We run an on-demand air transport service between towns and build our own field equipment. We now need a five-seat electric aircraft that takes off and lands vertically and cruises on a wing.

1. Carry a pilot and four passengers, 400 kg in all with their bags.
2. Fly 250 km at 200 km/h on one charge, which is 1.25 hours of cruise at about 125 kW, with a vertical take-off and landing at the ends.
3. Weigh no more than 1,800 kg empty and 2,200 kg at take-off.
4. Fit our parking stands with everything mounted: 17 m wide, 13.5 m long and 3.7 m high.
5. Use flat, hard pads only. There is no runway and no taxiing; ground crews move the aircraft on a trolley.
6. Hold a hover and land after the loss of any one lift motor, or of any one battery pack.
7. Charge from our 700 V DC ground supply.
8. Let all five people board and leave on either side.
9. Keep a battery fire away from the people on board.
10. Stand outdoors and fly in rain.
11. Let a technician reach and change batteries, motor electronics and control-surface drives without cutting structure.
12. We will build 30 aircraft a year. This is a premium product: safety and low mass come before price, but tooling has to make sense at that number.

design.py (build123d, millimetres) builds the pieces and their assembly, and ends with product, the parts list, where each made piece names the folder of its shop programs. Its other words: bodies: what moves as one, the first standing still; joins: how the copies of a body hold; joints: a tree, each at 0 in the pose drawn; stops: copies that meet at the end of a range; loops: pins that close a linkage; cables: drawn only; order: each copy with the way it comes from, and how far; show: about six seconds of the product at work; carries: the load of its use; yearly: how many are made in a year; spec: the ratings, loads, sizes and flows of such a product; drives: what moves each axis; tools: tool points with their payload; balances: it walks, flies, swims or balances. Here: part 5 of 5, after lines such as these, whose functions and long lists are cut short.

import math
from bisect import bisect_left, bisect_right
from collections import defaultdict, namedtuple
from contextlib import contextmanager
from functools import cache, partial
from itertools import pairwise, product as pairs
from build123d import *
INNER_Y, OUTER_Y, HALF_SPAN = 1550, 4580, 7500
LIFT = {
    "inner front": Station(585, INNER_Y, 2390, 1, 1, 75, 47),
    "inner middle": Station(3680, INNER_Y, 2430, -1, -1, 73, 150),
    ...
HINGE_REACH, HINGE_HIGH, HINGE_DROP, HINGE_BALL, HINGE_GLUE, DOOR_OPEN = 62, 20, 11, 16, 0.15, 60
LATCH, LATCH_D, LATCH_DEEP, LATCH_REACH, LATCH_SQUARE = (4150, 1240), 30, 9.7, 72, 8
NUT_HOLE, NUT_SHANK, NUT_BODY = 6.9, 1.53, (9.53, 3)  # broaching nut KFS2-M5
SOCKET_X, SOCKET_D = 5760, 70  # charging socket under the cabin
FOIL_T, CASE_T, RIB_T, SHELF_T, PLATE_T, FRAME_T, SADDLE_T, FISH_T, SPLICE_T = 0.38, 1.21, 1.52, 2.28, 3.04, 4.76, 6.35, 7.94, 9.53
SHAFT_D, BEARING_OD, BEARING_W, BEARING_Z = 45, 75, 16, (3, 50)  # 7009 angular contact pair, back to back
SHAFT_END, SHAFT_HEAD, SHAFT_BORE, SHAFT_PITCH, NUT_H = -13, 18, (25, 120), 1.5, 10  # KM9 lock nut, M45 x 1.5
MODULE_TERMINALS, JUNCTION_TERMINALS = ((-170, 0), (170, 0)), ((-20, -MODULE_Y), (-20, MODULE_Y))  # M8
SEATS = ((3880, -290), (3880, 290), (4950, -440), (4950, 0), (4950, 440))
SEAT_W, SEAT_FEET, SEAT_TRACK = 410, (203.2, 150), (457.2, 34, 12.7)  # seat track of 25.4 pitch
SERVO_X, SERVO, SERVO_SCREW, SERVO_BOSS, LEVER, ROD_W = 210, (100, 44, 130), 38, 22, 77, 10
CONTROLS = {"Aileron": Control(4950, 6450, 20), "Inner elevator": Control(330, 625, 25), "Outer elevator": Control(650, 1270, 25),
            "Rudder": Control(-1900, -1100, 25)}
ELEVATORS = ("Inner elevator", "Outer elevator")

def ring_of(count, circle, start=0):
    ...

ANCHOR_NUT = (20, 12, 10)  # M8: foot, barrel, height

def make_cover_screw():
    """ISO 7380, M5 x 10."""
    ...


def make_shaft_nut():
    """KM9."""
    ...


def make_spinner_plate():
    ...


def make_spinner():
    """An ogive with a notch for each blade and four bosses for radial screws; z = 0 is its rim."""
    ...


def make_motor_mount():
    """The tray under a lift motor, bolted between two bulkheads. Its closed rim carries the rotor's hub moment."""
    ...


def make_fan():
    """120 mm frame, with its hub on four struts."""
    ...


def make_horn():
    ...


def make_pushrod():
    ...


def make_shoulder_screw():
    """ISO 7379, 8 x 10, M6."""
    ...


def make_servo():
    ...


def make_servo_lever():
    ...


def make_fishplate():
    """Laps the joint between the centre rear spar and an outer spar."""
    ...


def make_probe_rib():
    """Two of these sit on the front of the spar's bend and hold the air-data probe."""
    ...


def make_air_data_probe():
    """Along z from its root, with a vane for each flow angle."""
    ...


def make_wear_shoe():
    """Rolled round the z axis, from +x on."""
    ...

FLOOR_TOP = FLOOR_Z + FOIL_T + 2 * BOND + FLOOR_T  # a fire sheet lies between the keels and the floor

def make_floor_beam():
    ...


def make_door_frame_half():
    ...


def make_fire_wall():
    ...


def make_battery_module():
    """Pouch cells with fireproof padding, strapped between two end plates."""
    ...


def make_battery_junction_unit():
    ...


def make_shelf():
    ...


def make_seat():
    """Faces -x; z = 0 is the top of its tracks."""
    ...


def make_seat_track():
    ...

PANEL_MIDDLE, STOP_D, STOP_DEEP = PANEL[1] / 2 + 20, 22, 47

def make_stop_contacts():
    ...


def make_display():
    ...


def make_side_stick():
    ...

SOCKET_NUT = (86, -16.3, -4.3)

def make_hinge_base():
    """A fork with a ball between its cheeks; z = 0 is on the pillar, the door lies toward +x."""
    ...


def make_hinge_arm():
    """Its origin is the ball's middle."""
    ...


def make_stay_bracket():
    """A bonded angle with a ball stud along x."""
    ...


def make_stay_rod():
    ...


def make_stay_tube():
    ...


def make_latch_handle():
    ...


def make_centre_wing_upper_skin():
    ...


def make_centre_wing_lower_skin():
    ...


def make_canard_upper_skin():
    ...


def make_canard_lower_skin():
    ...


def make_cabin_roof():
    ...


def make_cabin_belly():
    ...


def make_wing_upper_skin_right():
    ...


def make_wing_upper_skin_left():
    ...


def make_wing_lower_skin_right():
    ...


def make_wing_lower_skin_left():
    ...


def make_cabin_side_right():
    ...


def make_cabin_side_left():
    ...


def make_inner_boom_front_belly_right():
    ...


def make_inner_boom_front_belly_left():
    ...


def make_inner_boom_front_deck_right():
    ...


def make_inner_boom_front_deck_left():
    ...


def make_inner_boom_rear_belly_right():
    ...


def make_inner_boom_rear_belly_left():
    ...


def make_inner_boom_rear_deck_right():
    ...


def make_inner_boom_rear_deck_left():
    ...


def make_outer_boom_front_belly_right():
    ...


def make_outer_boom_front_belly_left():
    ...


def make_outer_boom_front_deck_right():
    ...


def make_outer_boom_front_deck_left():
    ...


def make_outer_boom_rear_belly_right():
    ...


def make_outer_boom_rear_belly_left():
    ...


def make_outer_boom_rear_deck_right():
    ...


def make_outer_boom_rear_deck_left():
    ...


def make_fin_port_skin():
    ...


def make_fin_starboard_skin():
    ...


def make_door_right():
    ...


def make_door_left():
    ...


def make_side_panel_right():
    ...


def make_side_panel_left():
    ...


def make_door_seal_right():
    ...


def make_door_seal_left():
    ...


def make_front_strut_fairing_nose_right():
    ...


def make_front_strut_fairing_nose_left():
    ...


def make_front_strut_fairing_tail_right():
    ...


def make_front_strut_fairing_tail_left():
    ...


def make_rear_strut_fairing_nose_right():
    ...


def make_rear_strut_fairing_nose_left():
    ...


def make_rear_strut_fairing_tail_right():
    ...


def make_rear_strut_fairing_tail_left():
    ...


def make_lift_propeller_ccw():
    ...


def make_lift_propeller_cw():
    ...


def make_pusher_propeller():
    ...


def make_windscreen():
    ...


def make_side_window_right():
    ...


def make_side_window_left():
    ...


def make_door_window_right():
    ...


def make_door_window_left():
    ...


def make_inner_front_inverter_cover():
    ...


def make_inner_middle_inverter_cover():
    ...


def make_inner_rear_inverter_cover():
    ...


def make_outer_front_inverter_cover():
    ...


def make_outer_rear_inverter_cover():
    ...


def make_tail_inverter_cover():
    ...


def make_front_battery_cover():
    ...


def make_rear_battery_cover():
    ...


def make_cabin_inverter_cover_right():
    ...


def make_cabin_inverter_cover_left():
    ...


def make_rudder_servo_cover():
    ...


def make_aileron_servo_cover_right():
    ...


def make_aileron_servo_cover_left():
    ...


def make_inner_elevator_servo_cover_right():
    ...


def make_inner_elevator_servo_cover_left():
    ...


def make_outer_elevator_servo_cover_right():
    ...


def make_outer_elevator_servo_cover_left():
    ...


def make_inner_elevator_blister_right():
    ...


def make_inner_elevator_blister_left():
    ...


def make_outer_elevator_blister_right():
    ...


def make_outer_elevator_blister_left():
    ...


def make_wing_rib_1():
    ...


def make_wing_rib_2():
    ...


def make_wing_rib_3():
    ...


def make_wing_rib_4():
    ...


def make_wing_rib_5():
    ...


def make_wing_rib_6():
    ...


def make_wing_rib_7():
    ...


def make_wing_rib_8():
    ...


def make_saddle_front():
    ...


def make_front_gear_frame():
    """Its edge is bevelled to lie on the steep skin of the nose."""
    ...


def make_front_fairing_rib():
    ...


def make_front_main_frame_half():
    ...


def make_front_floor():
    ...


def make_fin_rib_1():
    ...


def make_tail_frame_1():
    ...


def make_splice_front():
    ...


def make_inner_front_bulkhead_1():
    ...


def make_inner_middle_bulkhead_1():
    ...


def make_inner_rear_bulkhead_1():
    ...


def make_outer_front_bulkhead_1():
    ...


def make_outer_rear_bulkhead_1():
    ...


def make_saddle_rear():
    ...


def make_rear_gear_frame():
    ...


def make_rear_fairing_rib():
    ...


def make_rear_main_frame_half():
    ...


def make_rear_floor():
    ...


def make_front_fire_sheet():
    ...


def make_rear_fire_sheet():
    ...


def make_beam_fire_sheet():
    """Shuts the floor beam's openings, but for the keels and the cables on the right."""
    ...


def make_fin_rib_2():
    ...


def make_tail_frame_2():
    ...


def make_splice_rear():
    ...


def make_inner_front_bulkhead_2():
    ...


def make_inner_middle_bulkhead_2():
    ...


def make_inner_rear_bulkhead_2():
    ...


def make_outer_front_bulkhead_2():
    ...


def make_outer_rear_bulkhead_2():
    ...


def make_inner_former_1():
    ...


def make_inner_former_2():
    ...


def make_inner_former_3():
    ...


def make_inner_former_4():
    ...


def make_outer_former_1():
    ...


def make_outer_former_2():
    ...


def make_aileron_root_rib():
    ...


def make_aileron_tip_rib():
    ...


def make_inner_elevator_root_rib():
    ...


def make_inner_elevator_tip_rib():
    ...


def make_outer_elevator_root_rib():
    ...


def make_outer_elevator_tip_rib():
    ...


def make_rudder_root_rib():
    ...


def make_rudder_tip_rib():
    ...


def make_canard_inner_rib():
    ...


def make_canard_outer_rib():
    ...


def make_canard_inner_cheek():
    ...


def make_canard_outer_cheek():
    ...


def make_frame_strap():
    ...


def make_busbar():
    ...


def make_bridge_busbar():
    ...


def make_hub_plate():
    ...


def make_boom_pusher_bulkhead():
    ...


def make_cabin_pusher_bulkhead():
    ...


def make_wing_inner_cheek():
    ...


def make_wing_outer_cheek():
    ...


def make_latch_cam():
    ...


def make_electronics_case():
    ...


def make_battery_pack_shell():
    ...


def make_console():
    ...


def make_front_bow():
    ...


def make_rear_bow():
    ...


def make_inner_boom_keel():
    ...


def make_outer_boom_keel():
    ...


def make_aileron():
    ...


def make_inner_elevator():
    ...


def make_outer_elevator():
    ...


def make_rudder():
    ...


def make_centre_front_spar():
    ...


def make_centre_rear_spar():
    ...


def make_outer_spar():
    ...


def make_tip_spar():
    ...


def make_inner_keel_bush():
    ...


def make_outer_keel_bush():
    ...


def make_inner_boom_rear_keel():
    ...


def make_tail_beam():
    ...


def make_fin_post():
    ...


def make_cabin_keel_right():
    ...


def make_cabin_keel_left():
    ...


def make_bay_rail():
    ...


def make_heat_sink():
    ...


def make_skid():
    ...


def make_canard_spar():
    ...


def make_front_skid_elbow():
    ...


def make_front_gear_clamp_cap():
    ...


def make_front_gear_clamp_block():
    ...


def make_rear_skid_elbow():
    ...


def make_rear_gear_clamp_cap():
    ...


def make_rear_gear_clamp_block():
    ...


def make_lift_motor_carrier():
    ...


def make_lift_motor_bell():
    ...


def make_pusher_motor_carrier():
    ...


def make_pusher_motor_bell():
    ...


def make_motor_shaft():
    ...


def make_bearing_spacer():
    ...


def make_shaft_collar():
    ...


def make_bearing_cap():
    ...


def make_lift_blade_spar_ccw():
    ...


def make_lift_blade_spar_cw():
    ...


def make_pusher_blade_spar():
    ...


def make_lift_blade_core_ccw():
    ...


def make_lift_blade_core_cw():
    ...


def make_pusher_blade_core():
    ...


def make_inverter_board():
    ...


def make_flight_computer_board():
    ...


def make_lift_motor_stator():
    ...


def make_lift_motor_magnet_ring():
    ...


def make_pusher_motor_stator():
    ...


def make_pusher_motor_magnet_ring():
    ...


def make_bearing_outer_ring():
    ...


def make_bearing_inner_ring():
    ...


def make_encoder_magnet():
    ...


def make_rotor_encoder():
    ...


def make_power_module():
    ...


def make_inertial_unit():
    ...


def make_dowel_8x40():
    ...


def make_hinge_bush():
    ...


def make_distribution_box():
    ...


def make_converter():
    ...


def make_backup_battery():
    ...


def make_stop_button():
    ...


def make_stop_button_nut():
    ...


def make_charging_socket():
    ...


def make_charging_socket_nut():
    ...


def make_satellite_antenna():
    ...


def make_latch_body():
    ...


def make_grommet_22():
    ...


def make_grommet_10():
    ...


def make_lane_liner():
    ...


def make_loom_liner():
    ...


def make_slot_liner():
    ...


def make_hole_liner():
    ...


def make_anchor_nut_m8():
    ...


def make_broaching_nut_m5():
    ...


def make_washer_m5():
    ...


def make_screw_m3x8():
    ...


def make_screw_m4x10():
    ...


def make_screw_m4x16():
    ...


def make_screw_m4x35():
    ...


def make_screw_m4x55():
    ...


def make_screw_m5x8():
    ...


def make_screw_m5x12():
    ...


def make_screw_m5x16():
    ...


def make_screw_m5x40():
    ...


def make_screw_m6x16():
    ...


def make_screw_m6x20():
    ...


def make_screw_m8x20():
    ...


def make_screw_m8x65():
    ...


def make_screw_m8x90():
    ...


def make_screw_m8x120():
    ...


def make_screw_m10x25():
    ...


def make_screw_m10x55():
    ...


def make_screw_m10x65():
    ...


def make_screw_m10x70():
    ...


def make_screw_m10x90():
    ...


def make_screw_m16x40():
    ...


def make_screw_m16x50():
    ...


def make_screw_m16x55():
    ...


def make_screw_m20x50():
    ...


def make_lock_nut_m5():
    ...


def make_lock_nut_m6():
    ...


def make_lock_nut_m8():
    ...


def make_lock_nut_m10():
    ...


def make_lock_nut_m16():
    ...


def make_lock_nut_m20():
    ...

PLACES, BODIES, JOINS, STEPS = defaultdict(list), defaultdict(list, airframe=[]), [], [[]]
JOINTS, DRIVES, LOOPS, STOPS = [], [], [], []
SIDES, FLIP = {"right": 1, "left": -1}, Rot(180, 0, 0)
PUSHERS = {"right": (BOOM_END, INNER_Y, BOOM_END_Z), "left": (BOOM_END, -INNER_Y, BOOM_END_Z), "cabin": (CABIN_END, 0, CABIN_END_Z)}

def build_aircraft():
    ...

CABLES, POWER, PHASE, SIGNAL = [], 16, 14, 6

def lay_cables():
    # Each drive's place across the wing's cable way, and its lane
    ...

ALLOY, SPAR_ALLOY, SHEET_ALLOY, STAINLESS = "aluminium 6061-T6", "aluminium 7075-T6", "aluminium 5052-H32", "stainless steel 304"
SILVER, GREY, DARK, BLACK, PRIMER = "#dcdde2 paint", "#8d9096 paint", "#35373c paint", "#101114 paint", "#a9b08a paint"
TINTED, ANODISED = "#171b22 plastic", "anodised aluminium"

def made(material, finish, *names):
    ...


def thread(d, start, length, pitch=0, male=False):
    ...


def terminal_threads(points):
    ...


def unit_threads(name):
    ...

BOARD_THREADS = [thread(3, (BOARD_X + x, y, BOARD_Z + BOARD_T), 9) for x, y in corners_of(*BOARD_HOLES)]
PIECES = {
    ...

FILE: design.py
    **made(ALLOY, ANODISED, "Wing rib 1", "Wing rib 2", "Wing rib 3", "Wing rib 4", "Wing rib 5", "Wing rib 6", "Wing rib 7", "Wing rib 8", "Saddle front",
           "Front fairing rib", "Fin rib 1", "Tail frame 1", "Front gear clamp cap", "Front gear clamp block", "Inner front bulkhead 1",
           "Inner middle bulkhead 1", "Inner rear bulkhead 1", "Outer front bulkhead 1", "Outer rear bulkhead 1", "Saddle rear",
           "Rear fairing rib", "Fin rib 2", "Tail frame 2", "Rear gear clamp cap", "Rear gear clamp block", "Inner front bulkhead 2", "Inner middle bulkhead 2",
           "Inner rear bulkhead 2", "Outer front bulkhead 2", "Outer rear bulkhead 2", "Inner former 1", "Inner former 2", "Inner former 3", "Inner former 4",
           "Outer former 1", "Outer former 2", "Aileron root rib", "Aileron tip rib", "Inner elevator root rib", "Inner elevator tip rib", "Outer elevator root rib",
           "Outer elevator tip rib", "Rudder root rib", "Rudder tip rib", "Canard inner rib", "Canard outer rib", "Canard inner cheek", "Canard outer cheek",
           "Probe rib", "Floor beam", "Door frame half", "Horn", "Pushrod", "Shelf", "Spinner plate", "Frame strap", "Hub plate", "Boom pusher bulkhead",
           "Cabin pusher bulkhead", "Wing inner cheek", "Wing outer cheek", "Inner keel bush", "Outer keel bush", "Tail beam", "Fin post",
           "Cabin keel right", "Cabin keel left", "Bay rail", "Lift motor carrier", "Lift motor bell", "Pusher motor carrier", "Pusher motor bell", "Bearing cap"),
    **made(SPAR_ALLOY, ANODISED, "Front main frame half", "Front floor", "Splice front", "Rear main frame half", "Rear floor", "Splice rear", "Fishplate",
           "Front gear frame", "Rear gear frame", "Motor mount"),
    **made(ALLOY, DARK, "Front bow", "Front skid elbow", "Rear bow", "Rear skid elbow", "Skid"),
    **made(ALLOY, PRIMER, "Inner boom keel", "Outer boom keel", "Inner boom rear keel", "Canard spar"),
    **made("aluminium 6063-T6", SILVER, "Aileron", "Inner elevator", "Outer elevator"),
    **made("aluminium 6063-T6", GREY, "Rudder"),
    **made(STAINLESS, "stainless steel", "Fire wall", "Front fire sheet", "Rear fire sheet", "Beam fire sheet", "Wear shoe"),
    **made("stainless steel 420", "stainless steel", "Latch cam"),
    **made("aluminium 1050-H14", "aluminium", "Busbar", "Bridge busbar"),
    **made(SHEET_ALLOY, ANODISED, "Electronics case", "Battery pack shell"),
    **made(SHEET_ALLOY, DARK, "Console"),
    **made(SPAR_ALLOY, PRIMER, "Centre front spar", "Centre rear spar", "Outer spar", "Tip spar"),
    **made("aluminium 6063-T6", ANODISED, "Heat sink"),
    **made("alloy steel 42CrMo4", "zinc steel", "Motor shaft", "Bearing spacer", "Shaft collar"),
    **made("PA12", "white paint", "Spinner"),
    **made("FR4", "green", "Inverter board", "Flight computer board"),
    "Lift motor stator": {"bought": "frameless outer-rotor motor 310 x 60, 700 V 52 kW, 300 N m, with thermistors", "finish": "copper", "grams": 9000},
    "Lift motor magnet ring": {"bought": "frameless outer-rotor motor 310 x 60, 700 V 52 kW, 300 N m, with thermistors", "finish": "nickel", "grams": 3300},
    "Pusher motor stator": {"bought": "frameless outer-rotor motor 230 x 60, 700 V 50 kW, 200 N m, with thermistors", "finish": "copper", "grams": 7000},
    "Pusher motor magnet ring": {"bought": "frameless outer-rotor motor 230 x 60, 700 V 50 kW, 200 N m, with thermistors", "finish": "nickel", "grams": 2400},
    "Bearing outer ring": {"bought": "angular contact ball bearing 7009-2RS, 45 x 75 x 16, hardened, sealed and greased", "finish": "steel", "grams": 100},
    "Bearing inner ring": {"bought": "angular contact ball bearing 7009-2RS, 45 x 75 x 16, hardened, sealed and greased", "finish": "steel", "grams": 140},
    "Shaft nut": {"bought": "bearing lock nut KM9, M45 x 1.5, self-locking", "finish": "steel", "grams": 115,
        "threads": [thread(SHAFT_D, (0, 0, 0), NUT_H, SHAFT_PITCH)]},
    "Encoder magnet": {"bought": "MAGNET 6x3"},
    "Rotor encoder": {"bought": "dual-channel magnetic encoder 5 V, sealed, with keyed plug", "finish": "black plastic", "grams": 90},
    "Power module": {"bought": "silicon-carbide six-phase power stage 1200 V 150 A, with gate drivers, current sensors and link capacitor", "finish": "black plastic",
        "grams": 950, "threads": BOARD_THREADS},
    "Inertial unit": {"bought": "inertial navigation unit 5 V, with satellite receiver, magnetometer and barometer", "finish": "blue paint", "grams": 650,
        "threads": BOARD_THREADS},
    "Servo": {"bought": "sealed brushless servo actuator 28 V, 200:1, 60 N m, with driver and output encoder", "finish": "black paint", "grams": 1400,
        "threads": [thread(5, (x, y, -14), 14) for x, y in ring_of(2, 2 * SERVO_SCREW)]},
    "Servo lever": {"bought": "sealed brushless servo actuator 28 V, 200:1, 60 N m, with driver and output encoder", "finish": "stainless steel", "grams": 75},
    "Shoulder screw": {"bought": "shoulder screw 8 x 10, M6, ISO 7379, 12.9", "finish": "blackened steel", "grams": 11,
        "threads": [thread(6, (0, 0, -11), 8.4, male=True)]},
    "Dowel 8x40": {"bought": "ISO2338 8x40"},
    "Hinge bush": {"bought": "flanged composite bush 8 x 10 x 5.5, flange 15", "finish": "tin-plated steel", "grams": 1.9},
    "Air data probe": {"bought": "air-data boom 28 V with pitot-static head, flow vanes and transducers", "finish": "white paint", "grams": 2200},
    "Battery module": {"bought": "lithium-ion battery module 175 V 10 kWh, with monitoring board, protection and thermistors", "material": "aluminium 3003-H14",
        "finish": "blue plastic", "grams": 39000, "threads": terminal_threads(MODULE_TERMINALS)},
    "Battery junction unit": {"bought": "battery junction unit 1000 V 300 A: two contactors, fuse, precharge, service disconnect and management board",
        "material": "aluminium 3003-H14", "finish": "orange plastic", "grams": 4500, "threads": terminal_threads(JUNCTION_TERMINALS)},
    "Distribution box": {"bought": "power distribution box 1000 V 500 A with branch fuses, insulation monitor, 28 V breakers and bus couplers", "finish": "grey paint",
        "grams": 6500, "threads": unit_threads("Distribution box")},
    "Converter": {"bought": "DC-DC converter 700 V to 28 V, 2 kW", "finish": "grey paint", "grams": 2200, "threads": unit_threads("Converter")},
    "Backup battery": {"bought": "lithium battery 28 V 20 Ah with protection and thermistor", "finish": "grey paint", "grams": 4500,
        "threads": unit_threads("Backup battery")},
    "Seat": {"bought": "energy-absorbing aircraft seat with four-point harness", "finish": "#b9b4aa plastic", "grams": 11000},
    "Seat track": {"bought": "aircraft seat track, 25.4 pitch, 457 long", "material": "aluminium 7075-T6", "finish": "aluminium", "grams": 430,
        "threads": [thread(8, (x, y, 0), SEAT_TRACK[2]) for x, y in ring_of(2, 2 * SEAT_FEET[0])]},
    "Display": {"bought": "primary flight display 28 V 45 W", "finish": "black plastic", "grams": 3000,
        "threads": [thread(4, (x, y, 0), 10) for x, y in ring_of(2, 400)]},
    "Side stick": {"bought": "four-axis fly-by-wire inceptor 28 V on its pedestal", "finish": "black plastic", "grams": 2600},
    "Stop button": {"bought": "cockpit emergency power-off switch 28 V 5 A, latching mushroom head in a guard collar, two break contacts", "finish": "red plastic", "grams": 52,
        "threads": [thread(STOP_D, (0, 0, -13), 12.5, 1.5, male=True)]},
    "Stop button nut": {"bought": "cockpit emergency power-off switch 28 V 5 A, latching mushroom head in a guard collar, two break contacts", "finish": "grey plastic", "grams": 4,
        "threads": [thread(STOP_D, (0, 0, -SHELF_T - 6), 6, 1.5)]},
    "Stop contacts": {"bought": "cockpit emergency power-off switch 28 V 5 A, latching mushroom head in a guard collar, two break contacts", "finish": "grey plastic", "grams": 28},
    "Charging socket": {"bought": "DC charging socket 1000 V 250 A with sealed cap, gasket, inlet contactors and interlock", "finish": "black plastic", "grams": 560,
        "threads": [thread(SOCKET_D, (0, 0, -30), 29, 2, male=True)]},

    "Charging socket nut": {"bought": "DC charging socket 1000 V 250 A with sealed cap, gasket, inlet contactors and interlock", "finish": "black plastic",
        "grams": 40, "threads": [thread(SOCKET_D, (0, 0, SOCKET_NUT[1]), SOCKET_NUT[2] - SOCKET_NUT[1], 2)]},
    "Satellite antenna": {"bought": "active satellite navigation antenna 5 V", "finish": "white plastic", "grams": 140},
    "Hinge base": {"bought": "door hinge with spherical bearing", "finish": "black paint", "grams": 60},
    "Hinge arm": {"bought": "door hinge with spherical bearing", "finish": "black paint", "grams": 55},
    "Stay tube": {"bought": "gas spring 8/19, 150 N, stroke 500, with ball sockets and brackets", "finish": "black paint", "grams": 280},
    "Stay rod": {"bought": "gas spring 8/19, 150 N, stroke 500, with ball sockets and brackets", "finish": "chrome", "grams": 240},
    "Stay bracket": {"bought": "gas spring 8/19, 150 N, stroke 500, with ball sockets and brackets", "finish": "zinc steel", "grams": 55},
    "Latch body": {"bought": "quarter-turn door latch with detents", "finish": "black paint", "grams": 40},
    "Latch handle": {"bought": "quarter-turn door latch with detents", "finish": "black paint", "grams": 70,
        "threads": [thread(5, (0, 0, 0.3 - LATCH_DEEP - FRAME_T), 12)]},
    "Grommet 22": {"bought": "EPDM rubber grommet, hole 22, cable 16", "material": "rubber EPDM", "finish": "black rubber", "grams": 1.5},
    "Grommet 10": {"bought": "EPDM rubber grommet, hole 10, cable 6", "material": "rubber EPDM", "finish": "black rubber", "grams": 0.5},
    "Lane liner": {"bought": "EPDM rubber edge grommet for a hole of 24 x 60", "material": "rubber EPDM", "finish": "black rubber", "grams": 2},
    "Loom liner": {"bought": "EPDM rubber edge grommet for a hole of 190 x 60", "material": "rubber EPDM", "finish": "black rubber", "grams": 6},
    "Slot liner": {"bought": "EPDM rubber edge grommet for a hole of 70 x 60", "material": "rubber EPDM", "finish": "black rubber", "grams": 3},
    "Hole liner": {"bought": "EPDM rubber edge grommet for a hole of 24", "material": "rubber EPDM", "finish": "black rubber", "grams": 1},
    "Fan": {"bought": "axial fan 120 x 120 x 25, 28 V 24 W, sealed", "finish": "black plastic", "grams": 260},
    "Anchor nut M8": {"bought": "bonded floating anchor nut M8, stainless, self-locking", "material": STAINLESS, "finish": "stainless steel", "grams": 9,
        "threads": [thread(8, (0, 0, -ANCHOR_NUT[2]), ANCHOR_NUT[2])]},
    "Broaching nut M5": {"bought": "knurled broaching nut KFS2-M5 for laminates, stainless", "material": STAINLESS, "finish": "stainless steel", "grams": 1.4,
        "threads": [thread(5, (0, 0, -NUT_BODY[1]), NUT_BODY[1] + NUT_SHANK)]},
    "Cover screw, thread lock": {"bought": "ISO7380 M5x10"},
    "Washer M5": {"bought": "large washer ISO 7093 M5, 5.3 x 15 x 1.2, 300 HV", "finish": "zinc steel", "grams": 1.5},
}

build_aircraft()
lay_cables()

if __name__ == "__main__":
    assembly = Compound(children=[
        *[place * piece for piece in [make_centre_wing_upper_skin()] for place in PLACES["Centre wing upper skin"]],  # Centre wing upper skin
        *[place * piece for piece in [make_centre_wing_lower_skin()] for place in PLACES["Centre wing lower skin"]],  # Centre wing lower skin
        *[place * piece for piece in [make_canard_upper_skin()] for place in PLACES["Canard upper skin"]],  # Canard upper skin
        *[place * piece for piece in [make_canard_lower_skin()] for place in PLACES["Canard lower skin"]],  # Canard lower skin
        *[place * piece for piece in [make_cabin_roof()] for place in PLACES["Cabin roof"]],  # Cabin roof
        *[place * piece for piece in [make_cabin_belly()] for place in PLACES["Cabin belly"]],  # Cabin belly
        *[place * piece for piece in [make_wing_upper_skin_right()] for place in PLACES["Wing upper skin right"]],  # Wing upper skin right
        *[place * piece for piece in [make_wing_upper_skin_left()] for place in PLACES["Wing upper skin left"]],  # Wing upper skin left
        *[place * piece for piece in [make_wing_lower_skin_right()] for place in PLACES["Wing lower skin right"]],  # Wing lower skin right
        *[place * piece for piece in [make_wing_lower_skin_left()] for place in PLACES["Wing lower skin left"]],  # Wing lower skin left
        *[place * piece for piece in [make_cabin_side_right()] for place in PLACES["Cabin side right"]],  # Cabin side right
        *[place * piece for piece in [make_cabin_side_left()] for place in PLACES["Cabin side left"]],  # Cabin side left
        *[place * piece for piece in [make_inner_boom_front_belly_right()] for place in PLACES["Inner boom front belly right"]],  # Inner boom front belly right
        *[place * piece for piece in [make_inner_boom_front_belly_left()] for place in PLACES["Inner boom front belly left"]],  # Inner boom front belly left
        *[place * piece for piece in [make_inner_boom_front_deck_right()] for place in PLACES["Inner boom front deck right"]],  # Inner boom front deck right
        *[place * piece for piece in [make_inner_boom_front_deck_left()] for place in PLACES["Inner boom front deck left"]],  # Inner boom front deck left
        *[place * piece for piece in [make_inner_boom_rear_belly_right()] for place in PLACES["Inner boom rear belly right"]],  # Inner boom rear belly right
        *[place * piece for piece in [make_inner_boom_rear_belly_left()] for place in PLACES["Inner boom rear belly left"]],  # Inner boom rear belly left
        *[place * piece for piece in [make_inner_boom_rear_deck_right()] for place in PLACES["Inner boom rear deck right"]],  # Inner boom rear deck right
        *[place * piece for piece in [make_inner_boom_rear_deck_left()] for place in PLACES["Inner boom rear deck left"]],  # Inner boom rear deck left
        *[place * piece for piece in [make_outer_boom_front_belly_right()] for place in PLACES["Outer boom front belly right"]],  # Outer boom front belly right
        *[place * piece for piece in [make_outer_boom_front_belly_left()] for place in PLACES["Outer boom front belly left"]],  # Outer boom front belly left
        *[place * piece for piece in [make_outer_boom_front_deck_right()] for place in PLACES["Outer boom front deck right"]],  # Outer boom front deck right
        *[place * piece for piece in [make_outer_boom_front_deck_left()] for place in PLACES["Outer boom front deck left"]],  # Outer boom front deck left
        *[place * piece for piece in [make_outer_boom_rear_belly_right()] for place in PLACES["Outer boom rear belly right"]],  # Outer boom rear belly right
        *[place * piece for piece in [make_outer_boom_rear_belly_left()] for place in PLACES["Outer boom rear belly left"]],  # Outer boom rear belly left
        *[place * piece for piece in [make_outer_boom_rear_deck_right()] for place in PLACES["Outer boom rear deck right"]],  # Outer boom rear deck right
        *[place * piece for piece in [make_outer_boom_rear_deck_left()] for place in PLACES["Outer boom rear deck left"]],  # Outer boom rear deck left
        *[place * piece for piece in [make_fin_port_skin()] for place in PLACES["Fin port skin"]],  # Fin port skin
        *[place * piece for piece in [make_fin_starboard_skin()] for place in PLACES["Fin starboard skin"]],  # Fin starboard skin
        *[place * piece for piece in [make_door_right()] for place in PLACES["Door right"]],  # Door right
        *[place * piece for piece in [make_door_left()] for place in PLACES["Door left"]],  # Door left
        *[place * piece for piece in [make_side_panel_right()] for place in PLACES["Side panel right"]],  # Side panel right
        *[place * piece for piece in [make_side_panel_left()] for place in PLACES["Side panel left"]],  # Side panel left
        *[place * piece for piece in [make_door_seal_right()] for place in PLACES["Door seal right"]],  # Door seal right
        *[place * piece for piece in [make_door_seal_left()] for place in PLACES["Door seal left"]],  # Door seal left
        *[place * piece for piece in [make_front_strut_fairing_nose_right()] for place in PLACES["Front strut fairing nose right"]],  # Front strut fairing nose right
        *[place * piece for piece in [make_front_strut_fairing_nose_left()] for place in PLACES["Front strut fairing nose left"]],  # Front strut fairing nose left
        *[place * piece for piece in [make_front_strut_fairing_tail_right()] for place in PLACES["Front strut fairing tail right"]],  # Front strut fairing tail right
        *[place * piece for piece in [make_front_strut_fairing_tail_left()] for place in PLACES["Front strut fairing tail left"]],  # Front strut fairing tail left
        *[place * piece for piece in [make_rear_strut_fairing_nose_right()] for place in PLACES["Rear strut fairing nose right"]],  # Rear strut fairing nose right
        *[place * piece for piece in [make_rear_strut_fairing_nose_left()] for place in PLACES["Rear strut fairing nose left"]],  # Rear strut fairing nose left
        *[place * piece for piece in [make_rear_strut_fairing_tail_right()] for place in PLACES["Rear strut fairing tail right"]],  # Rear strut fairing tail right
        *[place * piece for piece in [make_rear_strut_fairing_tail_left()] for place in PLACES["Rear strut fairing tail left"]],  # Rear strut fairing tail left
        *[place * piece for piece in [make_lift_propeller_ccw()] for place in PLACES["Lift propeller CCW"]],  # Lift propeller CCW
        *[place * piece for piece in [make_lift_propeller_cw()] for place in PLACES["Lift propeller CW"]],  # Lift propeller CW
        *[place * piece for piece in [make_pusher_propeller()] for place in PLACES["Pusher propeller"]],  # Pusher propeller
        *[place * piece for piece in [make_lift_blade_spar_ccw()] for place in PLACES["Lift blade spar CCW"]],  # Lift blade spar CCW
        *[place * piece for piece in [make_lift_blade_spar_cw()] for place in PLACES["Lift blade spar CW"]],  # Lift blade spar CW
        *[place * piece for piece in [make_pusher_blade_spar()] for place in PLACES["Pusher blade spar"]],  # Pusher blade spar
        *[place * piece for piece in [make_lift_blade_core_ccw()] for place in PLACES["Lift blade core CCW"]],  # Lift blade core CCW
        *[place * piece for piece in [make_lift_blade_core_cw()] for place in PLACES["Lift blade core CW"]],  # Lift blade core CW
        *[place * piece for piece in [make_pusher_blade_core()] for place in PLACES["Pusher blade core"]],  # Pusher blade core
        *[place * piece for piece in [make_windscreen()] for place in PLACES["Windscreen"]],  # Windscreen
        *[place * piece for piece in [make_side_window_right()] for place in PLACES["Side window right"]],  # Side window right
        *[place * piece for piece in [make_side_window_left()] for place in PLACES["Side window left"]],  # Side window left
        *[place * piece for piece in [make_door_window_right()] for place in PLACES["Door window right"]],  # Door window right
        *[place * piece for piece in [make_door_window_left()] for place in PLACES["Door window left"]],  # Door window left
        *[place * piece for piece in [make_wing_rib_1()] for place in PLACES["Wing rib 1"]],  # Wing rib 1
        *[place * piece for piece in [make_wing_rib_2()] for place in PLACES["Wing rib 2"]],  # Wing rib 2
        *[place * piece for piece in [make_wing_rib_3()] for place in PLACES["Wing rib 3"]],  # Wing rib 3
        *[place * piece for piece in [make_wing_rib_4()] for place in PLACES["Wing rib 4"]],  # Wing rib 4
        *[place * piece for piece in [make_wing_rib_5()] for place in PLACES["Wing rib 5"]],  # Wing rib 5
        *[place * piece for piece in [make_wing_rib_6()] for place in PLACES["Wing rib 6"]],  # Wing rib 6
        *[place * piece for piece in [make_wing_rib_7()] for place in PLACES["Wing rib 7"]],  # Wing rib 7
        *[place * piece for piece in [make_wing_rib_8()] for place in PLACES["Wing rib 8"]],  # Wing rib 8
        *[place * piece for piece in [make_saddle_front()] for place in PLACES["Saddle front"]],  # Saddle front
        *[place * piece for piece in [make_front_gear_frame()] for place in PLACES["Front gear frame"]],  # Front gear frame
        *[place * piece for piece in [make_front_fairing_rib()] for place in PLACES["Front fairing rib"]],  # Front fairing rib
        *[place * piece for piece in [make_front_main_frame_half()] for place in PLACES["Front main frame half"]],  # Front main frame half
        *[place * piece for piece in [make_front_floor()] for place in PLACES["Front floor"]],  # Front floor
        *[place * piece for piece in [make_fin_rib_1()] for place in PLACES["Fin rib 1"]],  # Fin rib 1
        *[place * piece for piece in [make_tail_frame_1()] for place in PLACES["Tail frame 1"]],  # Tail frame 1
        *[place * piece for piece in [make_splice_front()] for place in PLACES["Splice front"]],  # Splice front
        *[place * piece for piece in [make_front_bow()] for place in PLACES["Front bow"]],  # Front bow
        *[place * piece for piece in [make_front_skid_elbow()] for place in PLACES["Front skid elbow"]],  # Front skid elbow
        *[place * piece for piece in [make_front_gear_clamp_cap()] for place in PLACES["Front gear clamp cap"]],  # Front gear clamp cap
        *[place * piece for piece in [make_front_gear_clamp_block()] for place in PLACES["Front gear clamp block"]],  # Front gear clamp block
        *[place * piece for piece in [make_inner_front_bulkhead_1()] for place in PLACES["Inner front bulkhead 1"]],  # Inner front bulkhead 1
        *[place * piece for piece in [make_inner_middle_bulkhead_1()] for place in PLACES["Inner middle bulkhead 1"]],  # Inner middle bulkhead 1
        *[place * piece for piece in [make_inner_rear_bulkhead_1()] for place in PLACES["Inner rear bulkhead 1"]],  # Inner rear bulkhead 1
        *[place * piece for piece in [make_outer_front_bulkhead_1()] for place in PLACES["Outer front bulkhead 1"]],  # Outer front bulkhead 1
        *[place * piece for piece in [make_outer_rear_bulkhead_1()] for place in PLACES["Outer rear bulkhead 1"]],  # Outer rear bulkhead 1
        *[place * piece for piece in [make_saddle_rear()] for place in PLACES["Saddle rear"]],  # Saddle rear
        *[place * piece for piece in [make_rear_gear_frame()] for place in PLACES["Rear gear frame"]],  # Rear gear frame
        *[place * piece for piece in [make_rear_fairing_rib()] for place in PLACES["Rear fairing rib"]],  # Rear fairing rib
        *[place * piece for piece in [make_rear_main_frame_half()] for place in PLACES["Rear main frame half"]],  # Rear main frame half
        *[place * piece for piece in [make_rear_floor()] for place in PLACES["Rear floor"]],  # Rear floor
        *[place * piece for piece in [make_fin_rib_2()] for place in PLACES["Fin rib 2"]],  # Fin rib 2
        *[place * piece for piece in [make_tail_frame_2()] for place in PLACES["Tail frame 2"]],  # Tail frame 2
        *[place * piece for piece in [make_splice_rear()] for place in PLACES["Splice rear"]],  # Splice rear
        *[place * piece for piece in [make_rear_bow()] for place in PLACES["Rear bow"]],  # Rear bow
        *[place * piece for piece in [make_rear_skid_elbow()] for place in PLACES["Rear skid elbow"]],  # Rear skid elbow
        *[place * piece for piece in [make_rear_gear_clamp_cap()] for place in PLACES["Rear gear clamp cap"]],  # Rear gear clamp cap
        *[place * piece for piece in [make_rear_gear_clamp_block()] for place in PLACES["Rear gear clamp block"]],  # Rear gear clamp block
        *[place * piece for piece in [make_inner_front_bulkhead_2()] for place in PLACES["Inner front bulkhead 2"]],  # Inner front bulkhead 2
        *[place * piece for piece in [make_inner_middle_bulkhead_2()] for place in PLACES["Inner middle bulkhead 2"]],  # Inner middle bulkhead 2
        *[place * piece for piece in [make_inner_rear_bulkhead_2()] for place in PLACES["Inner rear bulkhead 2"]],  # Inner rear bulkhead 2
        *[place * piece for piece in [make_outer_front_bulkhead_2()] for place in PLACES["Outer front bulkhead 2"]],  # Outer front bulkhead 2
        *[place * piece for piece in [make_outer_rear_bulkhead_2()] for place in PLACES["Outer rear bulkhead 2"]],  # Outer rear bulkhead 2
        *[place * piece for piece in [make_inner_boom_keel()] for place in PLACES["Inner boom keel"]],  # Inner boom keel
        *[place * piece for piece in [make_inner_former_1()] for place in PLACES["Inner former 1"]],  # Inner former 1
        *[place * piece for piece in [make_inner_former_2()] for place in PLACES["Inner former 2"]],  # Inner former 2
        *[place * piece for piece in [make_inner_former_3()] for place in PLACES["Inner former 3"]],  # Inner former 3
        *[place * piece for piece in [make_inner_former_4()] for place in PLACES["Inner former 4"]],  # Inner former 4
        *[place * piece for piece in [make_outer_boom_keel()] for place in PLACES["Outer boom keel"]],  # Outer boom keel
        *[place * piece for piece in [make_outer_former_1()] for place in PLACES["Outer former 1"]],  # Outer former 1
        *[place * piece for piece in [make_outer_former_2()] for place in PLACES["Outer former 2"]],  # Outer former 2
        *[place * piece for piece in [make_inner_front_inverter_cover()] for place in PLACES["Inner front inverter cover"]],  # Inner front inverter cover
        *[place * piece for piece in [make_inner_middle_inverter_cover()] for place in PLACES["Inner middle inverter cover"]],  # Inner middle inverter cover
        *[place * piece for piece in [make_inner_rear_inverter_cover()] for place in PLACES["Inner rear inverter cover"]],  # Inner rear inverter cover
        *[place * piece for piece in [make_outer_front_inverter_cover()] for place in PLACES["Outer front inverter cover"]],  # Outer front inverter cover
        *[place * piece for piece in [make_outer_rear_inverter_cover()] for place in PLACES["Outer rear inverter cover"]],  # Outer rear inverter cover
        *[place * piece for piece in [make_tail_inverter_cover()] for place in PLACES["Tail inverter cover"]],  # Tail inverter cover
        *[place * piece for piece in [make_front_battery_cover()] for place in PLACES["Front battery cover"]],  # Front battery cover
        *[place * piece for piece in [make_rear_battery_cover()] for place in PLACES["Rear battery cover"]],  # Rear battery cover
        *[place * piece for piece in [make_cabin_inverter_cover_right()] for place in PLACES["Cabin inverter cover right"]],  # Cabin inverter cover right
        *[place * piece for piece in [make_cabin_inverter_cover_left()] for place in PLACES["Cabin inverter cover left"]],  # Cabin inverter cover left
        *[place * piece for piece in [make_rudder_servo_cover()] for place in PLACES["Rudder servo cover"]],  # Rudder servo cover
        *[place * piece for piece in [make_aileron_servo_cover_right()] for place in PLACES["Aileron servo cover right"]],  # Aileron servo cover right
        *[place * piece for piece in [make_aileron_servo_cover_left()] for place in PLACES["Aileron servo cover left"]],  # Aileron servo cover left
        *[place * piece for piece in [make_inner_elevator_servo_cover_right()] for place in PLACES["Inner elevator servo cover right"]],  # Inner elevator servo cover right
        *[place * piece for piece in [make_inner_elevator_servo_cover_left()] for place in PLACES["Inner elevator servo cover left"]],  # Inner elevator servo cover left
        *[place * piece for piece in [make_outer_elevator_servo_cover_right()] for place in PLACES["Outer elevator servo cover right"]],  # Outer elevator servo cover right
        *[place * piece for piece in [make_outer_elevator_servo_cover_left()] for place in PLACES["Outer elevator servo cover left"]],  # Outer elevator servo cover left
        *[place * piece for piece in [make_inner_elevator_blister_right()] for place in PLACES["Inner elevator blister right"]],  # Inner elevator blister right
        *[place * piece for piece in [make_inner_elevator_blister_left()] for place in PLACES["Inner elevator blister left"]],  # Inner elevator blister left
        *[place * piece for piece in [make_outer_elevator_blister_right()] for place in PLACES["Outer elevator blister right"]],  # Outer elevator blister right
        *[place * piece for piece in [make_outer_elevator_blister_left()] for place in PLACES["Outer elevator blister left"]],  # Outer elevator blister left
        *[place * piece for piece in [make_aileron()] for place in PLACES["Aileron"]],  # Aileron
        *[place * piece for piece in [make_aileron_root_rib()] for place in PLACES["Aileron root rib"]],  # Aileron root rib
        *[place * piece for piece in [make_aileron_tip_rib()] for place in PLACES["Aileron tip rib"]],  # Aileron tip rib
        *[place * piece for piece in [make_inner_elevator()] for place in PLACES["Inner elevator"]],  # Inner elevator
        *[place * piece for piece in [make_inner_elevator_root_rib()] for place in PLACES["Inner elevator root rib"]],  # Inner elevator root rib
        *[place * piece for piece in [make_inner_elevator_tip_rib()] for place in PLACES["Inner elevator tip rib"]],  # Inner elevator tip rib
        *[place * piece for piece in [make_outer_elevator()] for place in PLACES["Outer elevator"]],  # Outer elevator
        *[place * piece for piece in [make_outer_elevator_root_rib()] for place in PLACES["Outer elevator root rib"]],  # Outer elevator root rib
        *[place * piece for piece in [make_outer_elevator_tip_rib()] for place in PLACES["Outer elevator tip rib"]],  # Outer elevator tip rib
        *[place * piece for piece in [make_rudder()] for place in PLACES["Rudder"]],  # Rudder
        *[place * piece for piece in [make_rudder_root_rib()] for place in PLACES["Rudder root rib"]],  # Rudder root rib
        *[place * piece for piece in [make_rudder_tip_rib()] for place in PLACES["Rudder tip rib"]],  # Rudder tip rib
        *[place * piece for piece in [make_canard_inner_rib()] for place in PLACES["Canard inner rib"]],  # Canard inner rib
        *[place * piece for piece in [make_canard_outer_rib()] for place in PLACES["Canard outer rib"]],  # Canard outer rib
        *[place * piece for piece in [make_canard_inner_cheek()] for place in PLACES["Canard inner cheek"]],  # Canard inner cheek
        *[place * piece for piece in [make_canard_outer_cheek()] for place in PLACES["Canard outer cheek"]],  # Canard outer cheek
        *[place * piece for piece in [make_probe_rib()] for place in PLACES["Probe rib"]],  # Probe rib
        *[place * piece for piece in [make_floor_beam()] for place in PLACES["Floor beam"]],  # Floor beam
        *[place * piece for piece in [make_door_frame_half()] for place in PLACES["Door frame half"]],  # Door frame half
        *[place * piece for piece in [make_horn()] for place in PLACES["Horn"]],  # Horn
        *[place * piece for piece in [make_pushrod()] for place in PLACES["Pushrod"]],  # Pushrod
        *[place * piece for piece in [make_shelf()] for place in PLACES["Shelf"]],  # Shelf
        *[place * piece for piece in [make_spinner_plate()] for place in PLACES["Spinner plate"]],  # Spinner plate
        *[place * piece for piece in [make_fire_wall()] for place in PLACES["Fire wall"]],  # Fire wall
        *[place * piece for piece in [make_front_fire_sheet()] for place in PLACES["Front fire sheet"]],  # Front fire sheet
        *[place * piece for piece in [make_rear_fire_sheet()] for place in PLACES["Rear fire sheet"]],  # Rear fire sheet
        *[place * piece for piece in [make_beam_fire_sheet()] for place in PLACES["Beam fire sheet"]],  # Beam fire sheet
        *[place * piece for piece in [make_frame_strap()] for place in PLACES["Frame strap"]],  # Frame strap
        *[place * piece for piece in [make_busbar()] for place in PLACES["Busbar"]],  # Busbar
        *[place * piece for piece in [make_bridge_busbar()] for place in PLACES["Bridge busbar"]],  # Bridge busbar
        *[place * piece for piece in [make_hub_plate()] for place in PLACES["Hub plate"]],  # Hub plate
        *[place * piece for piece in [make_latch_cam()] for place in PLACES["Latch cam"]],  # Latch cam
        *[place * piece for piece in [make_boom_pusher_bulkhead()] for place in PLACES["Boom pusher bulkhead"]],  # Boom pusher bulkhead
        *[place * piece for piece in [make_cabin_pusher_bulkhead()] for place in PLACES["Cabin pusher bulkhead"]],  # Cabin pusher bulkhead
        *[place * piece for piece in [make_motor_mount()] for place in PLACES["Motor mount"]],  # Motor mount
        *[place * piece for piece in [make_electronics_case()] for place in PLACES["Electronics case"]],  # Electronics case
        *[place * piece for piece in [make_battery_pack_shell()] for place in PLACES["Battery pack shell"]],  # Battery pack shell
        *[place * piece for piece in [make_console()] for place in PLACES["Console"]],  # Console
        *[place * piece for piece in [make_wear_shoe()] for place in PLACES["Wear shoe"]],  # Wear shoe
        *[place * piece for piece in [make_centre_front_spar()] for place in PLACES["Centre front spar"]],  # Centre front spar
        *[place * piece for piece in [make_centre_rear_spar()] for place in PLACES["Centre rear spar"]],  # Centre rear spar
        *[place * piece for piece in [make_outer_spar()] for place in PLACES["Outer spar"]],  # Outer spar
        *[place * piece for piece in [make_tip_spar()] for place in PLACES["Tip spar"]],  # Tip spar
        *[place * piece for piece in [make_fishplate()] for place in PLACES["Fishplate"]],  # Fishplate
        *[place * piece for piece in [make_wing_inner_cheek()] for place in PLACES["Wing inner cheek"]],  # Wing inner cheek
        *[place * piece for piece in [make_wing_outer_cheek()] for place in PLACES["Wing outer cheek"]],  # Wing outer cheek
        *[place * piece for piece in [make_inner_keel_bush()] for place in PLACES["Inner keel bush"]],  # Inner keel bush
        *[place * piece for piece in [make_outer_keel_bush()] for place in PLACES["Outer keel bush"]],  # Outer keel bush
        *[place * piece for piece in [make_inner_boom_rear_keel()] for place in PLACES["Inner boom rear keel"]],  # Inner boom rear keel
        *[place * piece for piece in [make_tail_beam()] for place in PLACES["Tail beam"]],  # Tail beam
        *[place * piece for piece in [make_fin_post()] for place in PLACES["Fin post"]],  # Fin post
        *[place * piece for piece in [make_cabin_keel_right()] for place in PLACES["Cabin keel right"]],  # Cabin keel right
        *[place * piece for piece in [make_cabin_keel_left()] for place in PLACES["Cabin keel left"]],  # Cabin keel left
        *[place * piece for piece in [make_bay_rail()] for place in PLACES["Bay rail"]],  # Bay rail
        *[place * piece for piece in [make_heat_sink()] for place in PLACES["Heat sink"]],  # Heat sink
        *[place * piece for piece in [make_skid()] for place in PLACES["Skid"]],  # Skid
        *[place * piece for piece in [make_canard_spar()] for place in PLACES["Canard spar"]],  # Canard spar
        *[place * piece for piece in [make_lift_motor_carrier()] for place in PLACES["Lift motor carrier"]],  # Lift motor carrier
        *[place * piece for piece in [make_lift_motor_bell()] for place in PLACES["Lift motor bell"]],  # Lift motor bell
        *[place * piece for piece in [make_pusher_motor_carrier()] for place in PLACES["Pusher motor carrier"]],  # Pusher motor carrier
        *[place * piece for piece in [make_pusher_motor_bell()] for place in PLACES["Pusher motor bell"]],  # Pusher motor bell
        *[place * piece for piece in [make_motor_shaft()] for place in PLACES["Motor shaft"]],  # Motor shaft
        *[place * piece for piece in [make_bearing_spacer()] for place in PLACES["Bearing spacer"]],  # Bearing spacer
        *[place * piece for piece in [make_shaft_collar()] for place in PLACES["Shaft collar"]],  # Shaft collar
        *[place * piece for piece in [make_bearing_cap()] for place in PLACES["Bearing cap"]],  # Bearing cap
        *[place * piece for piece in [make_spinner()] for place in PLACES["Spinner"]],  # Spinner
        *[place * piece for piece in [make_lift_motor_stator()] for place in PLACES["Lift motor stator"]],  # Lift motor stator
        *[place * piece for piece in [make_lift_motor_magnet_ring()] for place in PLACES["Lift motor magnet ring"]],  # Lift motor magnet ring
        *[place * piece for piece in [make_pusher_motor_stator()] for place in PLACES["Pusher motor stator"]],  # Pusher motor stator
        *[place * piece for piece in [make_pusher_motor_magnet_ring()] for place in PLACES["Pusher motor magnet ring"]],  # Pusher motor magnet ring
        *[place * piece for piece in [make_bearing_outer_ring()] for place in PLACES["Bearing outer ring"]],  # Bearing outer ring
        *[place * piece for piece in [make_bearing_inner_ring()] for place in PLACES["Bearing inner ring"]],  # Bearing inner ring
        *[place * piece for piece in [make_shaft_nut()] for place in PLACES["Shaft nut"]],  # Shaft nut
        *[place * piece for piece in [make_encoder_magnet()] for place in PLACES["Encoder magnet"]],  # Encoder magnet
        *[place * piece for piece in [make_rotor_encoder()] for place in PLACES["Rotor encoder"]],  # Rotor encoder
        *[place * piece for piece in [make_power_module()] for place in PLACES["Power module"]],  # Power module
        *[place * piece for piece in [make_inertial_unit()] for place in PLACES["Inertial unit"]],  # Inertial unit
        *[place * piece for piece in [make_inverter_board()] for place in PLACES["Inverter board"]],  # Inverter board
        *[place * piece for piece in [make_flight_computer_board()] for place in PLACES["Flight computer board"]],  # Flight computer board
        *[place * piece for piece in [make_servo()] for place in PLACES["Servo"]],  # Servo
        *[place * piece for piece in [make_servo_lever()] for place in PLACES["Servo lever"]],  # Servo lever
        *[place * piece for piece in [make_shoulder_screw()] for place in PLACES["Shoulder screw"]],  # Shoulder screw
        *[place * piece for piece in [make_dowel_8x40()] for place in PLACES["Dowel 8x40"]],  # Dowel 8x40
        *[place * piece for piece in [make_hinge_bush()] for place in PLACES["Hinge bush"]],  # Hinge bush
        *[place * piece for piece in [make_air_data_probe()] for place in PLACES["Air data probe"]],  # Air data probe
        *[place * piece for piece in [make_battery_module()] for place in PLACES["Battery module"]],  # Battery module
        *[place * piece for piece in [make_battery_junction_unit()] for place in PLACES["Battery junction unit"]],  # Battery junction unit
        *[place * piece for piece in [make_distribution_box()] for place in PLACES["Distribution box"]],  # Distribution box
        *[place * piece for piece in [make_converter()] for place in PLACES["Converter"]],  # Converter
        *[place * piece for piece in [make_backup_battery()] for place in PLACES["Backup battery"]],  # Backup battery
        *[place * piece for piece in [make_seat()] for place in PLACES["Seat"]],  # Seat
        *[place * piece for piece in [make_seat_track()] for place in PLACES["Seat track"]],  # Seat track
        *[place * piece for piece in [make_display()] for place in PLACES["Display"]],  # Display
        *[place * piece for piece in [make_side_stick()] for place in PLACES["Side stick"]],  # Side stick
        *[place * piece for piece in [make_stop_button()] for place in PLACES["Stop button"]],  # Stop button
        *[place * piece for piece in [make_stop_button_nut()] for place in PLACES["Stop button nut"]],  # Stop button nut
        *[place * piece for piece in [make_stop_contacts()] for place in PLACES["Stop contacts"]],  # Stop contacts
        *[place * piece for piece in [make_charging_socket()] for place in PLACES["Charging socket"]],  # Charging socket
        *[place * piece for piece in [make_charging_socket_nut()] for place in PLACES["Charging socket nut"]],  # Charging socket nut
        *[place * piece for piece in [make_satellite_antenna()] for place in PLACES["Satellite antenna"]],  # Satellite antenna
        *[place * piece for piece in [make_hinge_base()] for place in PLACES["Hinge base"]],  # Hinge base
        *[place * piece for piece in [make_hinge_arm()] for place in PLACES["Hinge arm"]],  # Hinge arm
        *[place * piece for piece in [make_stay_tube()] for place in PLACES["Stay tube"]],  # Stay tube
        *[place * piece for piece in [make_stay_rod()] for place in PLACES["Stay rod"]],  # Stay rod
        *[place * piece for piece in [make_stay_bracket()] for place in PLACES["Stay bracket"]],  # Stay bracket
        *[place * piece for piece in [make_latch_body()] for place in PLACES["Latch body"]],  # Latch body
        *[place * piece for piece in [make_latch_handle()] for place in PLACES["Latch handle"]],  # Latch handle
        *[place * piece for piece in [make_grommet_22()] for place in PLACES["Grommet 22"]],  # Grommet 22
        *[place * piece for piece in [make_grommet_10()] for place in PLACES["Grommet 10"]],  # Grommet 10
        *[place * piece for piece in [make_lane_liner()] for place in PLACES["Lane liner"]],  # Lane liner
        *[place * piece for piece in [make_loom_liner()] for place in PLACES["Loom liner"]],  # Loom liner
        *[place * piece for piece in [make_slot_liner()] for place in PLACES["Slot liner"]],  # Slot liner
        *[place * piece for piece in [make_hole_liner()] for place in PLACES["Hole liner"]],  # Hole liner
        *[place * piece for piece in [make_fan()] for place in PLACES["Fan"]],  # Fan
        *[place * piece for piece in [make_anchor_nut_m8()] for place in PLACES["Anchor nut M8"]],  # Anchor nut M8
        *[place * piece for piece in [make_broaching_nut_m5()] for place in PLACES["Broaching nut M5"]],  # Broaching nut M5
        *[place * piece for piece in [make_cover_screw()] for place in PLACES["Cover screw, thread lock"]],  # Cover screw, thread lock
        *[place * piece for piece in [make_washer_m5()] for place in PLACES["Washer M5"]],  # Washer M5
        *[place * piece for piece in [make_screw_m3x8()] for place in PLACES["Screw M3x8, thread lock"]],  # Screw M3x8, thread lock
        *[place * piece for piece in [make_screw_m4x10()] for place in PLACES["Screw M4x10, thread lock"]],  # Screw M4x10, thread lock
        *[place * piece for piece in [make_screw_m4x16()] for place in PLACES["Screw M4x16, thread lock"]],  # Screw M4x16, thread lock
        *[place * piece for piece in [make_screw_m4x35()] for place in PLACES["Screw M4x35, thread lock"]],  # Screw M4x35, thread lock
        *[place * piece for piece in [make_screw_m4x55()] for place in PLACES["Screw M4x55, thread lock"]],  # Screw M4x55, thread lock
        *[place * piece for piece in [make_screw_m5x8()] for place in PLACES["Screw M5x8, thread lock"]],  # Screw M5x8, thread lock
        *[place * piece for piece in [make_screw_m5x12()] for place in PLACES["Screw M5x12, thread lock"]],  # Screw M5x12, thread lock
        *[place * piece for piece in [make_screw_m5x16()] for place in PLACES["Screw M5x16, thread lock"]],  # Screw M5x16, thread lock
        *[place * piece for piece in [make_screw_m5x40()] for place in PLACES["Screw M5x40, thread lock"]],  # Screw M5x40, thread lock
        *[place * piece for piece in [make_screw_m6x16()] for place in PLACES["Screw M6x16, thread lock"]],  # Screw M6x16, thread lock
        *[place * piece for piece in [make_screw_m6x20()] for place in PLACES["Screw M6x20, thread lock"]],  # Screw M6x20, thread lock

        *[place * piece for piece in [make_screw_m8x20()] for place in PLACES["Screw M8x20, thread lock"]],  # Screw M8x20, thread lock
        *[place * piece for piece in [make_screw_m8x65()] for place in PLACES["Screw M8x65, thread lock"]],  # Screw M8x65, thread lock
        *[place * piece for piece in [make_screw_m8x90()] for place in PLACES["Screw M8x90, thread lock"]],  # Screw M8x90, thread lock
        *[place * piece for piece in [make_screw_m8x120()] for place in PLACES["Screw M8x120, thread lock"]],  # Screw M8x120, thread lock
        *[place * piece for piece in [make_screw_m10x25()] for place in PLACES["Screw M10x25, thread lock"]],  # Screw M10x25, thread lock
        *[place * piece for piece in [make_screw_m10x55()] for place in PLACES["Screw M10x55, thread lock"]],  # Screw M10x55, thread lock
        *[place * piece for piece in [make_screw_m10x65()] for place in PLACES["Screw M10x65, thread lock"]],  # Screw M10x65, thread lock
        *[place * piece for piece in [make_screw_m10x70()] for place in PLACES["Screw M10x70, thread lock"]],  # Screw M10x70, thread lock
        *[place * piece for piece in [make_screw_m10x90()] for place in PLACES["Screw M10x90, thread lock"]],  # Screw M10x90, thread lock
        *[place * piece for piece in [make_screw_m16x40()] for place in PLACES["Screw M16x40, thread lock"]],  # Screw M16x40, thread lock
        *[place * piece for piece in [make_screw_m16x50()] for place in PLACES["Screw M16x50, thread lock"]],  # Screw M16x50, thread lock
        *[place * piece for piece in [make_screw_m16x55()] for place in PLACES["Screw M16x55, thread lock"]],  # Screw M16x55, thread lock
        *[place * piece for piece in [make_screw_m20x50()] for place in PLACES["Screw M20x50, thread lock"]],  # Screw M20x50, thread lock
        *[place * piece for piece in [make_lock_nut_m5()] for place in PLACES["Lock nut M5"]],  # Lock nut M5
        *[place * piece for piece in [make_lock_nut_m6()] for place in PLACES["Lock nut M6"]],  # Lock nut M6
        *[place * piece for piece in [make_lock_nut_m8()] for place in PLACES["Lock nut M8"]],  # Lock nut M8
        *[place * piece for piece in [make_lock_nut_m10()] for place in PLACES["Lock nut M10"]],  # Lock nut M10
        *[place * piece for piece in [make_lock_nut_m16()] for place in PLACES["Lock nut M16"]],  # Lock nut M16
        *[place * piece for piece in [make_lock_nut_m20()] for place in PLACES["Lock nut M20"]],  # Lock nut M20
    ])

ROTORS = [f"{name} {hand} rotor" for name, hand in pairs(LIFT, SIDES)]
PUSHER_JOINTS = [f"{name} pusher" for name in PUSHERS]
# The turn that parks each lift rotor along its boom
PARKED = {f"{name} {hand} rotor": (-getattr(s, hand) * s.hand * side) % 180 for (name, s), (hand, side) in pairs(LIFT.items(), SIDES.items())}


def surfaces(share):
    return {f"{hand} {name.lower()} servo": share * c.travel * (side if name in ELEVATORS else 1) for (name, c), (hand, side) in pairs(CONTROLS.items(), SIDES.items())}


product = {
    "name": "Five-seat lift-and-cruise eVTOL aircraft",
    "yearly": 30,
    "balances": True,
    "pieces": PIECES,
    "bodies": dict(BODIES),
    "joins": JOINS,
    "joints": JOINTS,
    "loops": LOOPS,
    "stops": STOPS,
    "drives": DRIVES,
    "tools": [{"on": "Rear floor-1", "at": [SEATS[-1][0], 0, FLOOR_TOP], "payload_kg": 400}],
    "carries": [{"on": [f"Seat-{k + 1}"], "newtons": 800} for k in range(len(SEATS))],
    # 700 V rail: four packs of 40 kWh, 145 A each in the hover and 240 A at the peak, each through its fuse and two contactors (16 mm cable) to one of two
    #   distribution boxes, which the charging socket feeds too. Thirteen fused branches of 125 A (16 mm cable, 2 x 25 mm2) reach the power modules of the
    #   inverters, 150 A rms; a 14 mm lead (6 x 6 mm2) runs from each module to the two windings of its stator. The cables' screens bond the cases together.
    #   There are no brakes: the inverters stop and park the rotors.
    # 28 V rail: two converters of 2 kW (70 A) and the backup battery, each by a 16 mm cable into a distribution box; a 6 mm lead brings each converter
    #   its 700 V (3 A), and one monitors the battery. A 6 mm lead with 28 V and two CAN buses runs from the boxes
    #   to each inverter board (0.5 A), flight computer (0.5 A), servo (8 A at the peak, driver inside), pack (contactor coils, management and interlock),
    #   fan (0.9 A, on the three pusher inverters), and to the display, the side stick, the air-data probe, the two satellite antennas and the charging socket.
    # Ties between the boxes' bus couplers: a 16 mm cable for 700 V (160 A at the peak with one pack out), one for 28 V, and three 6 mm leads, each with two
    #   of the six CAN buses and a pair of the interlock loop.
    # 5 V and 3.3 V: regulators on each board. A 6 mm lead runs from each inverter board to its rotor encoder; each inertial unit plugs into its computer's board.
    # Stop button: its two contacts lie in the interlock loop that feeds the coils of all pack contactors.
    "cables": CABLES,
    "order": STEPS[0],
    "show": [
        {"move": {"left latch": 90}, "seconds": 0.3},
        {"move": {"left door": DOOR_OPEN}, "seconds": 0.7},
        {"move": {"left door": 0}, "seconds": 0.7},
        {"move": {"left latch": 0}, "seconds": 0.3},
        {"move": dict.fromkeys(ROTORS, 720), "seconds": 2, "steady": True},
        {"move": {rotor: 1080 + PARKED[rotor] for rotor in ROTORS} | dict.fromkeys(PUSHER_JOINTS, 540) | surfaces(0.8), "seconds": 1.5, "steady": True},
        {"move": dict.fromkeys(PUSHER_JOINTS, 1080) | surfaces(-0.8), "seconds": 1.2, "steady": True},
        {"move": dict.fromkeys(PUSHER_JOINTS, 1440) | surfaces(0), "seconds": 0.8, "steady": True},
    ],
    # 2,200 kg at take-off, less 400 kg of payload; the power is that of the cruise
    "spec": {"grams": 1800000, "size": [None, 2 * HALF_SPAN, None], "volts": 700, "watts": 125000, "run_hours": 1.25},
}
